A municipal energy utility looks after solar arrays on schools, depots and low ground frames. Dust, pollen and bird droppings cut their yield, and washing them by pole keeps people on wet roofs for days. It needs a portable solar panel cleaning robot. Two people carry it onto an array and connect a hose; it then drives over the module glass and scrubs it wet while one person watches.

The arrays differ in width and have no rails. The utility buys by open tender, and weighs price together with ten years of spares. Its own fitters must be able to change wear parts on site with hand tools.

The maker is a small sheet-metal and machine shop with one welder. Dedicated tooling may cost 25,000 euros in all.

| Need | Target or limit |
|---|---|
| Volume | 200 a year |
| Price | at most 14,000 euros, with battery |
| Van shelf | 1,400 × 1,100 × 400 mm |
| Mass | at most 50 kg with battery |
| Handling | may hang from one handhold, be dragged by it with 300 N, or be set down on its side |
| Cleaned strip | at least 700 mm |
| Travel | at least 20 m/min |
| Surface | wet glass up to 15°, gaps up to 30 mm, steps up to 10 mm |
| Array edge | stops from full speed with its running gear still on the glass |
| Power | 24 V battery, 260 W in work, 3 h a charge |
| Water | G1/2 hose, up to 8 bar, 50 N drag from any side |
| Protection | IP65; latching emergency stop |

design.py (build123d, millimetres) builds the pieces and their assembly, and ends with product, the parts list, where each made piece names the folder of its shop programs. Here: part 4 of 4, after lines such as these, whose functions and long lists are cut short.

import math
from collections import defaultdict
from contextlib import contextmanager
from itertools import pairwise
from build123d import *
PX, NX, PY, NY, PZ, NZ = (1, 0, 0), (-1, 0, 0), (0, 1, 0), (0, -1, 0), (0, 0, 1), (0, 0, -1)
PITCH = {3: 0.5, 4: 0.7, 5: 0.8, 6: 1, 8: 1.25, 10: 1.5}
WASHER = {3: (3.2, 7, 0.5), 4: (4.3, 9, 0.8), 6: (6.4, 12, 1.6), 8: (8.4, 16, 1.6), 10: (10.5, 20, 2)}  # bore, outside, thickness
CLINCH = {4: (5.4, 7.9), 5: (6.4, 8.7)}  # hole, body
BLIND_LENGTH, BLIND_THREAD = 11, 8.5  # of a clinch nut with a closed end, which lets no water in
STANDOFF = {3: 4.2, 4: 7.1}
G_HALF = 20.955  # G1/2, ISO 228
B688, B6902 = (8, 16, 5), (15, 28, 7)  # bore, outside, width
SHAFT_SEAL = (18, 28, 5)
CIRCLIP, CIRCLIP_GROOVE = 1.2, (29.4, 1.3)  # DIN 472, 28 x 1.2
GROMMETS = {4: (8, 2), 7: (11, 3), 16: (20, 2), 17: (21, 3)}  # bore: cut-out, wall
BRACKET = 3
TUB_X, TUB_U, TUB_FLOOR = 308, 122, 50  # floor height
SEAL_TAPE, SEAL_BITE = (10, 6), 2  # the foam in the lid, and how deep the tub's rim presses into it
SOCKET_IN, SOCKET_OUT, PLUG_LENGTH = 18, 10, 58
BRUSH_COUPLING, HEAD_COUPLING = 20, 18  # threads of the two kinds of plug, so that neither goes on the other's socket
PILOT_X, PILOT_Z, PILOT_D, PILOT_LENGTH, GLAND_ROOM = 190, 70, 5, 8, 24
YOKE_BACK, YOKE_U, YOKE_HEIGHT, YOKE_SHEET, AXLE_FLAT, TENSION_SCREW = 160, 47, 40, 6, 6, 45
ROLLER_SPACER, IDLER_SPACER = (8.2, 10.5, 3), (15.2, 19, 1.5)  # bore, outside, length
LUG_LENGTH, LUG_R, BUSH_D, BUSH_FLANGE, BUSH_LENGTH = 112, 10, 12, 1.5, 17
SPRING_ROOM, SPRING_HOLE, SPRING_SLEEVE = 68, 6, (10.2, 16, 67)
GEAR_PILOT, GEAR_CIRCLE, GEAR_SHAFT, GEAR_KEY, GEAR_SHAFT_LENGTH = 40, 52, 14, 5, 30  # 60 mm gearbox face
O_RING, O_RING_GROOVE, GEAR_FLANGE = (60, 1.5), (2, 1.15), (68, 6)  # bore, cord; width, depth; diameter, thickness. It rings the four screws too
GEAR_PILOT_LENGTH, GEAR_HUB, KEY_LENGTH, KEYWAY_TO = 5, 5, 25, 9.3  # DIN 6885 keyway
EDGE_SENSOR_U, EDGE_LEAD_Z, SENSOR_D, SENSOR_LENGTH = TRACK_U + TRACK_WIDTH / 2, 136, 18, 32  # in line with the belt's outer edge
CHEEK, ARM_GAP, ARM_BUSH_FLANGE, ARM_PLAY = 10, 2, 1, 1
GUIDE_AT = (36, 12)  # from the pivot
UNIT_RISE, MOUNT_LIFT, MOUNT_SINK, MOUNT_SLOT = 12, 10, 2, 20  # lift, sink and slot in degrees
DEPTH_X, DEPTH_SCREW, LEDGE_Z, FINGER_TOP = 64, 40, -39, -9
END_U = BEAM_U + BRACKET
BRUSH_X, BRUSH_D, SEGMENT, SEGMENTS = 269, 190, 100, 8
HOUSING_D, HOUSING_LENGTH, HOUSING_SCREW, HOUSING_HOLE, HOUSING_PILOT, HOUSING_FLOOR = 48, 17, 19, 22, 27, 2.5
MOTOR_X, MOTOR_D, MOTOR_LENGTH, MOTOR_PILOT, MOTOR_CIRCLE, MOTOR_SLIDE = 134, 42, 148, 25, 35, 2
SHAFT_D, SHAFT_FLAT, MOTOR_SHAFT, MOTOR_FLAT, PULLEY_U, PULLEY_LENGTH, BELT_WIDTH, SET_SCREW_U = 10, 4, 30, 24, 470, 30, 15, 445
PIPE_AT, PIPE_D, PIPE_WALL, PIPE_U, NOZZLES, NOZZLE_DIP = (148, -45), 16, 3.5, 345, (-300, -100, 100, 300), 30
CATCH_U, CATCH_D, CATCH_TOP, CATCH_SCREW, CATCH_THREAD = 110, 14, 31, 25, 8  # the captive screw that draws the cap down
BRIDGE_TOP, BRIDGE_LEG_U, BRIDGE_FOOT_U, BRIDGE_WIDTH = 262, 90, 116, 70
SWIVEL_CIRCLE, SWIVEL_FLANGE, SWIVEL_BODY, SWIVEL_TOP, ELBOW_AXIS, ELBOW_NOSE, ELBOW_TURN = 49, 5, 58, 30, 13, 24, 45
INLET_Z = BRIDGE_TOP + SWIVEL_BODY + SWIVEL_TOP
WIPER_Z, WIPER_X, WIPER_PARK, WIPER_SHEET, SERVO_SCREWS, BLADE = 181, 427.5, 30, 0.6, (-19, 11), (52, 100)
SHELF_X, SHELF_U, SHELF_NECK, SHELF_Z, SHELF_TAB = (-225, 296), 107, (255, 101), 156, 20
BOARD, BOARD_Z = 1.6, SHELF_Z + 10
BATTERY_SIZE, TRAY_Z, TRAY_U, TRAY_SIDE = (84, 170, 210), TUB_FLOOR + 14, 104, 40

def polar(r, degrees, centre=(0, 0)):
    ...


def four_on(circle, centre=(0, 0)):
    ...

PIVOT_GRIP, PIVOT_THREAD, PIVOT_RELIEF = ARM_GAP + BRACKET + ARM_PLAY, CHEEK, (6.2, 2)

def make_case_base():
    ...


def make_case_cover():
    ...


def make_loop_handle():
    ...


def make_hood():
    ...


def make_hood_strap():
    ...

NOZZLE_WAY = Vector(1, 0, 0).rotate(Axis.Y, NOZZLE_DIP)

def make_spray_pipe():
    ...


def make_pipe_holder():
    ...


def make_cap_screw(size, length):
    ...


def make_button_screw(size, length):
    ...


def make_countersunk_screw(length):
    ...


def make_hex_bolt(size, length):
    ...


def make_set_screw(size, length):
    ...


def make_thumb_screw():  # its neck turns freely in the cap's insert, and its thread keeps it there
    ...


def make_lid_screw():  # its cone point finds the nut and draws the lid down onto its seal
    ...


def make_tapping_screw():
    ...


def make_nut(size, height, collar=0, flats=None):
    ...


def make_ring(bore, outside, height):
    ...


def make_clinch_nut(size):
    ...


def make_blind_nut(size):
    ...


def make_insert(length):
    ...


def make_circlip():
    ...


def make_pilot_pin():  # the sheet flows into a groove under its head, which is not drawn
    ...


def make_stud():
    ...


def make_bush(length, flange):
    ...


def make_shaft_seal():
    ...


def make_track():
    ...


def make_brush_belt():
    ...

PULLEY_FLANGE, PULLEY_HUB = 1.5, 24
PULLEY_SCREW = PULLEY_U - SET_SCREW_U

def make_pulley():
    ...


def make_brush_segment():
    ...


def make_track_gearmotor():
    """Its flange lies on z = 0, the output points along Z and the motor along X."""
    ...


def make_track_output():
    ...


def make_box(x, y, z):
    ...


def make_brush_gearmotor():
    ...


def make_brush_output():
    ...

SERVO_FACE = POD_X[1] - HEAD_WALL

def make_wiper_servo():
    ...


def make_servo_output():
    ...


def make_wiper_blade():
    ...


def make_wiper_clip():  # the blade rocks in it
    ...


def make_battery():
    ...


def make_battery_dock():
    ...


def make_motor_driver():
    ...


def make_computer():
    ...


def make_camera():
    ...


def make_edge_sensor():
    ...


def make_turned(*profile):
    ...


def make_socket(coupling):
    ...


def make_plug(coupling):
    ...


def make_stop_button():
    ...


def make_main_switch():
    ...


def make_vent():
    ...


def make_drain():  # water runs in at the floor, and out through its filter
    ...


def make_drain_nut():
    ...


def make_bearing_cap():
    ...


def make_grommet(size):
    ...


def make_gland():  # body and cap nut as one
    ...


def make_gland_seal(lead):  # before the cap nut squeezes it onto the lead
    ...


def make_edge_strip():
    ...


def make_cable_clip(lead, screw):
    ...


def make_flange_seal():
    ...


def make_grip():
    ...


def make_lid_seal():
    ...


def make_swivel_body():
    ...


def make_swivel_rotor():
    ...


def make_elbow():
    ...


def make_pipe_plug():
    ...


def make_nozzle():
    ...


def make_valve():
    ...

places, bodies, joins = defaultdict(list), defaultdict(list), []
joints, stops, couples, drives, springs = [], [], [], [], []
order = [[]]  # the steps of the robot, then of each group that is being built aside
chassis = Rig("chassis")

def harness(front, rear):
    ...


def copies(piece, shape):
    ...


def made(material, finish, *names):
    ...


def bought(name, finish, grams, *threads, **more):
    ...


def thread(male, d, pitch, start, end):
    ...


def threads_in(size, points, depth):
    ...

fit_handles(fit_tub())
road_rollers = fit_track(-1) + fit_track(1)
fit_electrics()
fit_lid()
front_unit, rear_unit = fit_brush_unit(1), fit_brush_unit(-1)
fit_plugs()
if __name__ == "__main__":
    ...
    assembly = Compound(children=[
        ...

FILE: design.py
        *copies("Case base", make_case_base()),  # Case base
        *copies("Case cover", make_case_cover()),  # Case cover
        *copies("Loop handle", make_loop_handle()),  # Loop handle
        *copies("Hood", make_hood()),  # Hood
        *copies("Hood strap", make_hood_strap()),  # Hood strap
        *copies("Spray pipe", make_spray_pipe()),  # Spray pipe
        *copies("Pipe holder", make_pipe_holder()),  # Pipe holder
        *copies("Track", make_track()),  # Track
        *copies("Brush belt", make_brush_belt()),  # Brush belt
        *copies("Pulley", make_pulley()),  # Pulley
        *copies("Brush segment", make_brush_segment()),  # Brush segment
        *copies("Track gearmotor", make_track_gearmotor()),  # Track gearmotor
        *copies("Brush gearmotor", make_brush_gearmotor()),  # Brush gearmotor
        *copies("Wiper servo", make_wiper_servo()),  # Wiper servo
        *copies("Wiper blade", make_wiper_blade()),  # Wiper blade
        *copies("Wiper clip", make_wiper_clip()),  # Wiper clip
        *copies("Battery", make_battery()),  # Battery
        *copies("Battery dock", make_battery_dock()),  # Battery dock
        *copies("Motor driver", make_motor_driver()),  # Motor driver
        *copies("Edge sensor", make_edge_sensor()),  # Edge sensor
        *copies("Socket", make_socket(BRUSH_COUPLING)),  # Socket
        *copies("Head socket", make_socket(HEAD_COUPLING)),  # Head socket
        *copies("Plug", make_plug(BRUSH_COUPLING)),  # Plug
        *copies("Head plug", make_plug(HEAD_COUPLING)),  # Head plug
        *copies("Stop button", make_stop_button()),  # Stop button
        *copies("Main switch", make_main_switch()),  # Main switch
        *copies("Vent", make_vent()),  # Vent
        *copies("Drain", make_drain()),  # Drain
        *copies("Drain nut", make_drain_nut()),  # Drain nut
        *copies("Grommet 4", make_grommet(4)),  # Grommet 4
        *copies("Grommet 7", make_grommet(7)),  # Grommet 7
        *copies("Grommet 16", make_grommet(16)),  # Grommet 16
        *copies("Grommet 17", make_grommet(17)),  # Grommet 17
        *copies("Cable clip", make_cable_clip(6, 4)),  # Cable clip
        *copies("Cable clip 3", make_cable_clip(3, 4)),  # Cable clip 3
        *copies("Cable clip 7", make_cable_clip(7, 3)),  # Cable clip 7
        *copies("Flange seal", make_flange_seal()),  # Flange seal
        *copies("Grip", make_grip()),  # Grip
        *copies("Lid seal", make_lid_seal()),  # Lid seal
        *copies("Swivel body", make_swivel_body()),  # Swivel body
        *copies("Swivel rotor", make_swivel_rotor()),  # Swivel rotor
        *copies("Elbow", make_elbow()),  # Elbow
        *copies("Pipe plug", make_pipe_plug()),  # Pipe plug
        *copies("Nozzle", make_nozzle()),  # Nozzle
        *copies("Valve", make_valve()),  # Valve
        *copies("Thumb screw", make_thumb_screw()),  # Thumb screw
        *copies("Insert M5x6", make_insert(6)),  # Insert M5x6
        *copies("Insert M5x10", make_insert(10)),  # Insert M5x10
        *copies("Lid screw", make_lid_screw()),  # Lid screw
        *copies("Sealing screw", make_button_screw(4, 8)),  # Sealing screw
        *copies("Sealing screw M4x10", make_button_screw(4, 10)),  # Sealing screw M4x10
        *copies("Gland", make_gland()),  # Gland
        *copies("Gland nut", make_nut(16, 3)),  # Gland nut
        *copies("Gland seal 4", make_gland_seal(4)),  # Gland seal 4
        *copies("Gland seal 7", make_gland_seal(7)),  # Gland seal 7
        *copies("Edge strip", make_edge_strip()),  # Edge strip
        *copies("Tapping screw", make_tapping_screw()),  # Tapping screw
        *copies("Track gearmotor output", make_track_output()),  # Track gearmotor output
        *copies("Brush gearmotor output", make_brush_output()),  # Brush gearmotor output
        *copies("Wiper servo output", make_servo_output()),  # Wiper servo output
        *copies("Vision computer", make_computer()),  # Vision computer
        *copies("Stereo camera", make_camera()),  # Stereo camera
        *copies("Antenna", make_turned((0, 2.5), (6, 2.5), (6, 0), (40, 0), (40, 7), (0, 7))),  # Antenna
        *copies("Plug boot", make_turned((3.1, 0), (7.5, 0), (6.5, 20), (3.1, 20))),  # Plug boot
        *copies("Key", make_box(GEAR_KEY, GEAR_KEY, KEY_LENGTH)),  # Key
        *copies("Bogie bush", make_bush(BUSH_LENGTH, BUSH_FLANGE)),  # Bogie bush
        *copies("Arm bush", make_bush(BRACKET, ARM_BUSH_FLANGE)),  # Arm bush
        *copies("Spring sleeve", make_ring(*SPRING_SLEEVE)),  # Spring sleeve
        *copies("Shaft seal", make_shaft_seal()),  # Shaft seal
        *copies("Bearing cap", make_bearing_cap()),  # Bearing cap
        *copies("Circlip", make_circlip()),  # Circlip
        *copies("Pilot pin", make_pilot_pin()),  # Pilot pin
        *copies("Bearing 688 inner ring", make_ring(B688[0], 10.6, B688[2])),  # Bearing 688 inner ring
        *copies("Bearing 688 outer ring", make_ring(10.7, *B688[1:])),  # Bearing 688 outer ring
        *copies("Bearing 6902 inner ring", make_ring(B6902[0], 19.2, B6902[2])),  # Bearing 6902 inner ring
        *copies("Bearing 6902 outer ring", make_ring(19.3, *B6902[1:])),  # Bearing 6902 outer ring
        *copies("Roller spacer", make_ring(*ROLLER_SPACER)),  # Roller spacer
        *copies("Idler spacer", make_ring(*IDLER_SPACER)),  # Idler spacer
        *copies("Tension screw", make_hex_bolt(8, TENSION_SCREW)),  # Tension screw
        *copies("Hex screw M4x10", make_hex_bolt(4, 10)),  # Hex screw M4x10
        *copies("Countersunk screw M5x16", make_countersunk_screw(16)),  # Countersunk screw M5x16
        *copies("Countersunk screw M5x20", make_countersunk_screw(20)),  # Countersunk screw M5x20
        *copies("Cap screw M4x6", make_cap_screw(4, 6)),  # Cap screw M4x6
        *copies("Cap screw M4x10", make_cap_screw(4, 10)),  # Cap screw M4x10
        *copies("Cap screw M4x12", make_cap_screw(4, 12)),  # Cap screw M4x12
        *copies("Cap screw M5x8", make_cap_screw(5, 8)),  # Cap screw M5x8
        *copies("Cap screw M5x10", make_cap_screw(5, 10)),  # Cap screw M5x10
        *copies("Cap screw M5x12", make_cap_screw(5, 12)),  # Cap screw M5x12
        *copies("Cap screw M5x14", make_cap_screw(5, 14)),  # Cap screw M5x14
        *copies("Cap screw M5x16", make_cap_screw(5, 16)),  # Cap screw M5x16
        *copies("Cap screw M5x35", make_cap_screw(5, 35)),  # Cap screw M5x35
        *copies("Cap screw M6x12", make_cap_screw(6, 12)),  # Cap screw M6x12
        *copies("Button screw M3x8", make_button_screw(3, 8)),  # Button screw M3x8
        *copies("Button screw M4x8", make_button_screw(4, 8)),  # Button screw M4x8
        *copies("Button screw M5x10", make_button_screw(5, 10)),  # Button screw M5x10
        *copies("Button screw M8x16", make_button_screw(8, 16)),  # Button screw M8x16
        *copies("Set screw M5x5", make_set_screw(5, 5)),  # Set screw M5x5
        *copies("Set screw M5x8", make_set_screw(5, 8)),  # Set screw M5x8
        *copies("Set screw M6x40", make_set_screw(6, DEPTH_SCREW)),  # Set screw M6x40
        *copies("Lock nut M3", make_nut(3, 2.4, 1.6)),  # Lock nut M3
        *copies("Lock nut M4", make_nut(4, 3.2, 1.8)),  # Lock nut M4
        *copies("Lock nut M6", make_nut(6, 5.2, 1.8)),  # Lock nut M6
        *copies("Lock nut M10", make_nut(10, 8.4, 3)),  # Lock nut M10
        *copies("Thin nut M6", make_nut(6, 3)),  # Thin nut M6
        *copies("Thin nut M8", make_nut(8, 4)),  # Thin nut M8
        *copies("Thin nut M12", make_nut(12, 6)),  # Thin nut M12
        *copies("Panel nut", make_ring(22, 27, 5)),  # Panel nut
        *copies("Washer M3", make_ring(*WASHER[3])),  # Washer M3
        *copies("Washer M4", make_ring(*WASHER[4])),  # Washer M4
        *copies("Washer M8", make_ring(*WASHER[8])),  # Washer M8
        *copies("Washer M10", make_ring(*WASHER[10])),  # Washer M10
        *copies("Clinch nut M4", make_clinch_nut(4)),  # Clinch nut M4
        *copies("Clinch nut M5", make_clinch_nut(5)),  # Clinch nut M5
        *copies("Blind nut M4", make_blind_nut(4)),  # Blind nut M4
        *copies("Blind nut M5", make_blind_nut(5)),  # Blind nut M5
        *copies("Stud M3", make_stud()),  # Stud M3
        *copies("Standoff M3", make_ring(3, STANDOFF[3], BOARD_Z - SHELF_Z)),  # Standoff M3
        *copies("Standoff M4", make_ring(4, STANDOFF[4], TRAY_Z - TUB_FLOOR)),  # Standoff M4
    ])

    SHEET_ALLOY, BAR_ALLOY, PROFILE_ALLOY = "aluminium 5052-H32", "aluminium 6061-T6", "aluminium 6063-T6"
    TRACK_MOTOR = "brushless gear motor 24 V 100 W, right-angle 25:1, 60 mm frame, with spring brake and encoder"
    BRUSH_MOTOR = "brushless gear motor 24 V 100 W, 14:1, 42 mm, with Hall sensors, IP65"
    SERVO = "waterproof mini servo 5 V 0.6 N m"
    SWIVEL = "rotary union G1/2 with ball bearings, 10 bar"
    BLADE_UNIT = "wiper blade 48 mm on a rocking clip"
    PANEL_THREAD = thread(True, 22, 1, (0, 0, 0), (0, 0, -10))
    PIPE_THREAD = thread(True, 10, 1, (0, 0, 0), (0, 0, -7))
    STANDARDS = {"Cap screw": "ISO4762", "Hex screw": "ISO4017", "Button screw": "ISO7380", "Countersunk screw": "ISO10642", "Set screw": "ISO4026", "Lock nut": "ISO10511",
                 "Washer": "ISO7089", "Clinch nut": "CLINCH", "Insert": "INSERT"}
    pieces = {
        **made(SHEET_ALLOY, "aluminium", "Tub", "Lid", "Shelf", "Battery tray", "Sensor plate", "Swivel bridge", "Head bracket", "Left mount arm", "Right mount arm", "End arm", "Drive arm", "Hood strap", "Tension yoke"),
        **made(BAR_ALLOY, "aluminium", "Inner plate", "Left inner plate", "Side plate", "Skirt", "Bogie plate", "Beam block", "Bearing housing", "Pipe holder", "Handle rib"),
        **made(PROFILE_ALLOY, "aluminium", "Bogie carrier", "Outrigger", "Road roller", "Drive wheel", "Idler wheel", "Beam", "Spray pipe"),
        **made(PROFILE_ALLOY, "#17181c anodised", "Brush core"),
        **made("stainless steel 303", "stainless steel", "Bogie axle", "Spring bar", "Idler axle", "Wheel stub", "Pivot pin", "Idle stub", "Drive stub"),
        **made("stainless steel 304", "stainless steel", "Cheek", "Carry handle", "Handle foot", "Loop handle", "Hood"),
        **made("stainless spring steel 301", "stainless steel", "Bogie spring", "Wiper arm"),
        **made("PA12", "#c9ccd2 plastic", "Hatch frame", "Hatch cap", "Wiper pod"),
        **made("PA12", "#3a3e44 plastic", "Camera housing"),
        **made("acrylic", "#2b2f3a plastic", "Face plate"),
        **made("ASA", "#3a3e44 plastic", "Case base", "Case cover"),
        **made("PA12", "#3b35a8 plastic", "Antenna cover"),
        **made("foam", "black foam", "Case gasket", "Battery pad", "Brush washer"),
        **made("foam", "#c9ccd2 foam", "Hatch gasket"),
        **made("FR4", "green plastic", "Power board", "Control board"),
        **{name: {"bought": f"{STANDARDS[kind]} {size}", "finish": "stainless steel"} for name in places for kind, _, size in [name.rpartition(" ")] if kind in STANDARDS},
        **{f"Bearing {size} {ring} ring": bought(f"ball bearing {size}-2RS C3, stainless, sealed on both sides", "stainless steel", grams)
           for size, rings in ((688, (1.2, 2.8)), (6902, (5, 11))) for ring, grams in zip(("inner", "outer"), rings)},
        **{f"Blind nut M{size}": bought(f"self-clinching blind nut M{size}, closed end", "stainless steel", 2, thread(False, size, PITCH[size], (0, 0, -0.9), (0, 0, BLIND_THREAD))) for size in CLINCH},
        "Tension screw": {"bought": f"ISO4017 M8x{TENSION_SCREW}", "finish": "stainless steel"},
        "Tapping screw": {"bought": "TAPPING 2.9x9.5", "finish": "stainless steel"},
        "Thin nut M6": {"bought": "ISO4035 M6", "finish": "stainless steel"},
        "Thin nut M8": {"bought": "ISO4035 M8", "finish": "stainless steel"},
        "Thin nut M12": {"bought": "ISO4035 M12x1.5", "finish": "stainless steel"},
        "Thumb screw": bought(f"captive knurled thumb screw M5x{CATCH_SCREW}", "stainless steel", 13, thread(True, 5, PITCH[5], (0, 0, CATCH_THREAD - CATCH_SCREW), (0, 0, -CATCH_SCREW))),
        "Lid screw": bought("button head screw M4x12 with cone point", "stainless steel", 1.4, thread(True, 4, PITCH[4], (0, 0, 0), (0, 0, -10))),
        **{name: bought(f"sealing button head screw M4x{length}, O-ring under the head", "stainless steel", 1.2, thread(True, 4, PITCH[4], (0, 0, 0), (0, 0, -length)))
           for name, length in (("Sealing screw", 8), ("Sealing screw M4x10", 10))},
        "Pilot pin": bought(f"self-clinching pilot pin {PILOT_D} x {PILOT_LENGTH}", "stainless steel", 1.2),
        "Circlip": bought(f"circlip for bores DIN 472 {B6902[1]} x {CIRCLIP}", "stainless steel", 1.8, flexible=True),
        "Gland": bought("cable gland M16x1.5 with strain relief, for leads with plugs, IP68", "black plastic", 7, thread(True, 16, 1.5, (0, 0, 0), (0, 0, -8))),
        "Gland nut": bought("lock nut M16x1.5 for a cable gland", "nickel", 3, thread(False, 16, 1.5, (0, 0, 0), (0, 0, 3))),
        **{f"Gland seal {lead}": bought(f"slit sealing insert for a cable gland M16, {lead} mm lead", "black rubber", 1, material="rubber NBR") for lead in (4, 7)},
        "Edge strip": bought("edge protection strip for 2 mm sheet", "black rubber", 4, material="rubber EPDM"),
        "Stud M3": {"bought": "STUD M3x10"},
        "Standoff M3": {"bought": "STANDOFF M3x10"},
        "Standoff M4": {"bought": "STANDOFF M4x14"},
        **{name: bought("spacer ring {} x {} x {}".format(*size), "stainless steel", grams)
           for name, size, grams in (("Roller spacer", ROLLER_SPACER, 0.8), ("Idler spacer", IDLER_SPACER, 1.2))},
        "Key": bought("parallel key DIN 6885 B 5x5x25", "stainless steel", 4),
        "Bogie bush": bought("flanged plain bush 10x12x17", "grey plastic", 1, material="acetal (POM)"),
        "Arm bush": bought("flanged plain bush 10x12x4", "grey plastic", 0.4, material="acetal (POM)"),
        "Spring sleeve": bought("spacer tube {} x {} x {}".format(*SPRING_SLEEVE), "grey plastic", 11, material="acetal (POM)"),
        "Shaft seal": bought("radial shaft seal {} x {} x {}".format(*SHAFT_SEAL), "black rubber", 3, material="rubber NBR"),
        "Bearing cap": bought(f"end cover for a {HOUSING_HOLE} mm bore", "#d5d7da rubber", 1.5, material="rubber NBR"),
        "Track": bought("endless track belt HTD 1110-5M, 110 wide, with centre guide and ribbed tread", "#24272c rubber", 900, material="rubber NR"),
        "Brush belt": bought("timing belt HTD 390-5M-15", "black rubber", 22, material="rubber CR"),
        "Pulley": bought("timing pulley HTD 5M, 24 teeth, bore 10", "aluminium", 62, thread(False, 5, PITCH[5], (PULLEY_HUB / 2, 0, PULLEY_SCREW), (SHAFT_D / 2, 0, PULLEY_SCREW))),
        "Brush segment": bought("roller brush segment 190 x 100, nylon bristles 0.2 on a hub for 30 square", "#0c0c0e plastic", 190, material="PA6"),
        "Track gearmotor": bought(TRACK_MOTOR, "black paint", 2200, *threads_in(5, four_on(GEAR_CIRCLE), -12)),
        "Track gearmotor output": bought(TRACK_MOTOR, "steel", 100),
        "Brush gearmotor": bought(BRUSH_MOTOR, "black paint", 900, *threads_in(4, four_on(MOTOR_CIRCLE), -9)),
        "Brush gearmotor output": bought(BRUSH_MOTOR, "steel", 40),
        "Wiper servo": bought(SERVO, "black plastic", 32, *threads_in(3, [(y, 0) for y in SERVO_SCREWS], -6)),
        "Wiper servo output": bought(SERVO, "steel", 4, thread(False, 3, PITCH[3], (0, 0, WIPER_X - SERVO_FACE + WIPER_SHEET), (0, 0, WIPER_X - SERVO_FACE + WIPER_SHEET - 9))),
        "Wiper blade": bought(BLADE_UNIT, "white rubber", 1, material="rubber EPDM"),
        "Wiper clip": bought(BLADE_UNIT, "white plastic", 0.5, material="acetal (POM)"),
        "Battery": bought("lithium-ion battery pack 25.2 V 36 Ah with protection, thermistor and 40 A fuse", "dark blue plastic", 4600),
        "Battery dock": bought("keyed blind-mate battery connector with guide nose, 2 poles 60 A and 2 signal poles, potted", "black plastic", 25),
        "Motor driver": bought("brushless motor driver 24 V 15 A with RS-485, enable input, encoder input and brake output, potted", "black paint", 130),
        "Vision computer": bought("fanless vision computer 24 V 12 W with inertial sensor, satellite receiver and radio", "dark grey paint", 280),
        "Stereo camera": bought("stereo camera module 5 V 2 W with servo output, IP67", "aluminium", 80, inside="black plastic"),
        "Antenna": bought("self-adhesive satellite and radio antenna 80 x 7", "black plastic", 45),
        "Edge sensor": bought("ultrasonic sensor M18, 24 V, IP67", "black plastic", 35, thread(True, SENSOR_D, 1, (0, 0, 0), (0, 0, -SENSOR_LENGTH))),
        "Socket": bought("keyed panel socket, 3 poles 15 A and 6 signal poles, IP68", "#35528f plastic", 16, PANEL_THREAD, thread(True, BRUSH_COUPLING, 1, (0, 0, 4), (0, 0, SOCKET_OUT))),
        "Plug": bought("keyed cable plug, 3 poles 15 A and 6 signal poles, IP68", "black plastic", 30, thread(False, BRUSH_COUPLING, 1, (0, 0, 4), (0, 0, SOCKET_OUT))),
        "Head socket": bought("keyed panel socket, 12 poles, 3 A, IP68", "#35528f plastic", 16, PANEL_THREAD, thread(True, HEAD_COUPLING, 1, (0, 0, 4), (0, 0, SOCKET_OUT))),
        "Head plug": bought("keyed cable plug, 12 poles, 3 A, IP68", "black plastic", 30, thread(False, HEAD_COUPLING, 1, (0, 0, 4), (0, 0, SOCKET_OUT))),
        "Plug boot": bought("cable bend relief for 6 mm", "#8e1c34 plastic", 3, material="PVC"),
        "Panel nut": bought("panel nut M22x1", "black plastic", 2, thread(False, 22, 1, (0, 0, 0), (0, 0, 5))),
        "Stop button": bought("latching emergency stop button 22 mm, two break contacts 24 V 3 A, IP65", "red plastic", 45, PANEL_THREAD),
        "Main switch": bought("latching push switch 22 mm, 24 V 5 A, IP67", "stainless steel", 35, PANEL_THREAD),
        "Vent": bought("membrane vent M12x1.5, IP68", "black plastic", 3, thread(True, 12, 1.5, (0, 0, 0), (0, 0, -10))),
        "Drain": bought("drain plug M12x1.5 with filter, IP66", "black plastic", 4, thread(True, 12, 1.5, (0, 0, 0), (0, 0, -10))),
        "Drain nut": bought("castellated lock nut M12x1.5 for the drain plug", "black plastic", 1, thread(False, 12, 1.5, (0, 0, 0), (0, 0, 6))),

        **{f"Grommet {size}": bought(f"split grommet {size} x {cut_out} x {wall}", "black rubber", 1, material="rubber EPDM") for size, (cut_out, wall) in GROMMETS.items()},
        **{name: bought(f"cable clamp (P-clip) for {lead} mm", "black plastic", 1, material="PA6") for name, lead in (("Cable clip", 6), ("Cable clip 3", 3), ("Cable clip 7", 7))},
        "Flange seal": bought(f"O-ring {O_RING[0]} x {O_RING[1]}", "black rubber", 1, material="rubber NBR"),
        "Grip": bought("slit handle grip for 10 mm rod", "#222222 rubber", 55, material="rubber EPDM"),
        "Lid seal": bought("self-adhesive EPDM foam tape {} x {}".format(*SEAL_TAPE), "black foam", 14, material="foam"),
        "Swivel body": bought(SWIVEL, "chrome", 380, thread(False, 10, 1, (0, 0, 0), (0, 0, 10))),
        "Swivel rotor": bought(SWIVEL, "brass", 330, thread(False, G_HALF, 1.814, (0, 0, INLET_Z - BRIDGE_TOP), (0, 0, INLET_Z - BRIDGE_TOP - 15))),
        "Elbow": bought("swivelling push-in elbow M10x1 for 8 mm hose", "nickel", 18, PIPE_THREAD),
        "Pipe plug": bought("screw plug M10x1", "stainless steel", 9, PIPE_THREAD),
        "Nozzle": bought("flat fan nozzle 110 degrees, 1.2 l/min at 3 bar", "stainless steel", 4, thread(True, 6, 0.75, (0, 0, 0), (0, 0, -4))),
        "Valve": bought("solenoid water valve 24 V 5 W, normally shut, 10 bar, push-in 8 mm", "black plastic", 140),
    }
    pieces["Pivot pin"]["threads"] = [thread(True, 8, PITCH[8], (0, 0, -PIVOT_RELIEF[1]), (0, 0, -PIVOT_THREAD))]
    pieces["Cheek"]["threads"] = threads_in(8, [(0, 0), GUIDE_AT], CHEEK)
    pieces["Wiper arm"]["flexible"] = True

    product = {
        "name": "Twin-brush solar panel cleaning robot",
        "yearly": 200,
        "pieces": pieces,
        "bodies": bodies,
        # Screws without a lock nut get threadlocker, which is not listed
        "joins": joins,
        "joints": joints,
        "stops": stops,
        "springs": springs,
        "couples": couples,
        "drives": drives,
        "rolls": {"along": PX, "wheels": road_rollers, "driven_by": road_rollers[0][0]},  # it runs on the two belts under these rollers, each driven by itself
        "tools": [{"on": "Swivel rotor-1", "at": (0, 0, INLET_Z), "payload_kg": 5}],
        # Supply rails
        #   battery, 25.2 V, 40 A fuse: dock, 6 mm2 pair, power board J1
        #   motor rails, 25.2 V, 12 A a side (23 A peak): relays K1 and K2, a 15 A fuse and a 2 x 1.5 mm2 lead to each driver
        #   precharge, 25.2 V, 1 A a side for 0.3 s: the stop button's first contact, switch Q4 on the control board, then a 0.1 A PTC fuse and 22 ohms to each rail;
        #     the relays close only if both rails have come up, and Q4 is off from then on, in reset and after any fault
        #   logic, 25.2 V, 3 A fuse, main switch: control board, which feeds the computer (0.5 A) and the edge sensors
        #   enable, 25.2 V, 0.3 A: from the logic rail through the stop button's second contact and switch Q6 on the control board (off in reset), to the drivers' enable inputs, the valve (0.2 A) and the computer
        #   5 V, 3 A and 3.3 V, 0.2 A: converters on the control board; 5 V, 2 A from the computer for the camera, and for the servo while enable stands
        # Loads and inputs
        #   track motors, 5 A (10 A peak): the inner drivers, black 6 mm lead; their brakes (24 V, 0.3 A), Hall sensors and encoders: the same drivers, grey 5 mm lead
        #   brush motors, 5 A (13 A peak), and their Hall sensors: the outer drivers' motor sockets, one 6 mm lead through a socket and plug
        #   drivers: RS-485 and enable from control board J2, grey 3 mm chain; TVS array D4 clamps the pair at J2
        #   stop button: power board J7. One contact opens the relays' coils and the precharge, the other drops enable; either stops all four drivers, and the brakes fall in
        #   both motor rails are read back by the control board, so a welded relay is found before the next start
        #   valve: switch Q2, control board J3; edge sensors: J6 to J9; battery thermistor: J10, grey 3 mm lead from the dock; tub: bonded at J5
        #   camera and wiper servo: the computer, 7 mm head lead through a socket and plug of their own size; antenna: the computer, 3 mm coaxial lead
        "cables": harness(front_unit, rear_unit),
        "order": order[0],
        "show": [
            {"move": {"front mount": -8, "rear mount": -8, "wiper": -60}, "seconds": 1},
            {"move": {"front mount": MOUNT_SINK, "rear mount": MOUNT_SINK, "wiper": 0, "swivel": 90}, "seconds": 1},
            {"move": {"left track": 1440, "right track": 1440, "front brush": -3600, "rear brush": 3600, "swivel": 270}, "seconds": 4, "steady": True},  # both brushes sweep forward
        ],
        "spec": {
            "grams": 45000,
            "volts": 24, "watts": 260, "ip": 65, "run_hours": 3,
            "mates": [["Swivel rotor-1", "G1/2"]],
            "loads": [{"on": "Carry handle-1", "newtons": 470, "way": PZ}, {"on": "Carry handle-1", "newtons": 300, "way": NY},  # hauled up, and dragged, by one handle
                      {"on": "End arm-1", "newtons": 235, "way": NY, "at": front_unit.point(BRUSH_X, END_U + BRACKET, 0)},  # set down on its side
                      {"on": "Swivel rotor-1", "newtons": 50, "way": NX}],
            "flows": [
                {"of": "water", "bar": 8, "in": (0, 0, INLET_Z - 3), "out": (*polar(ELBOW_NOSE - 2, ELBOW_TURN), BRIDGE_TOP - ELBOW_AXIS), "bore": 5},
                {"of": "water", "bar": 8, "in": front_unit.point(PIPE_AT[0] - ELBOW_NOSE + 2, PIPE_U + ELBOW_AXIS, PIPE_AT[1]),
                 "out": front_unit.point(*(Vector(PIPE_AT[0], NOZZLES[0], PIPE_AT[1]) + NOZZLE_WAY * (PIPE_D / 2 + 7))), "bore": 1},
            ],
        },
    }
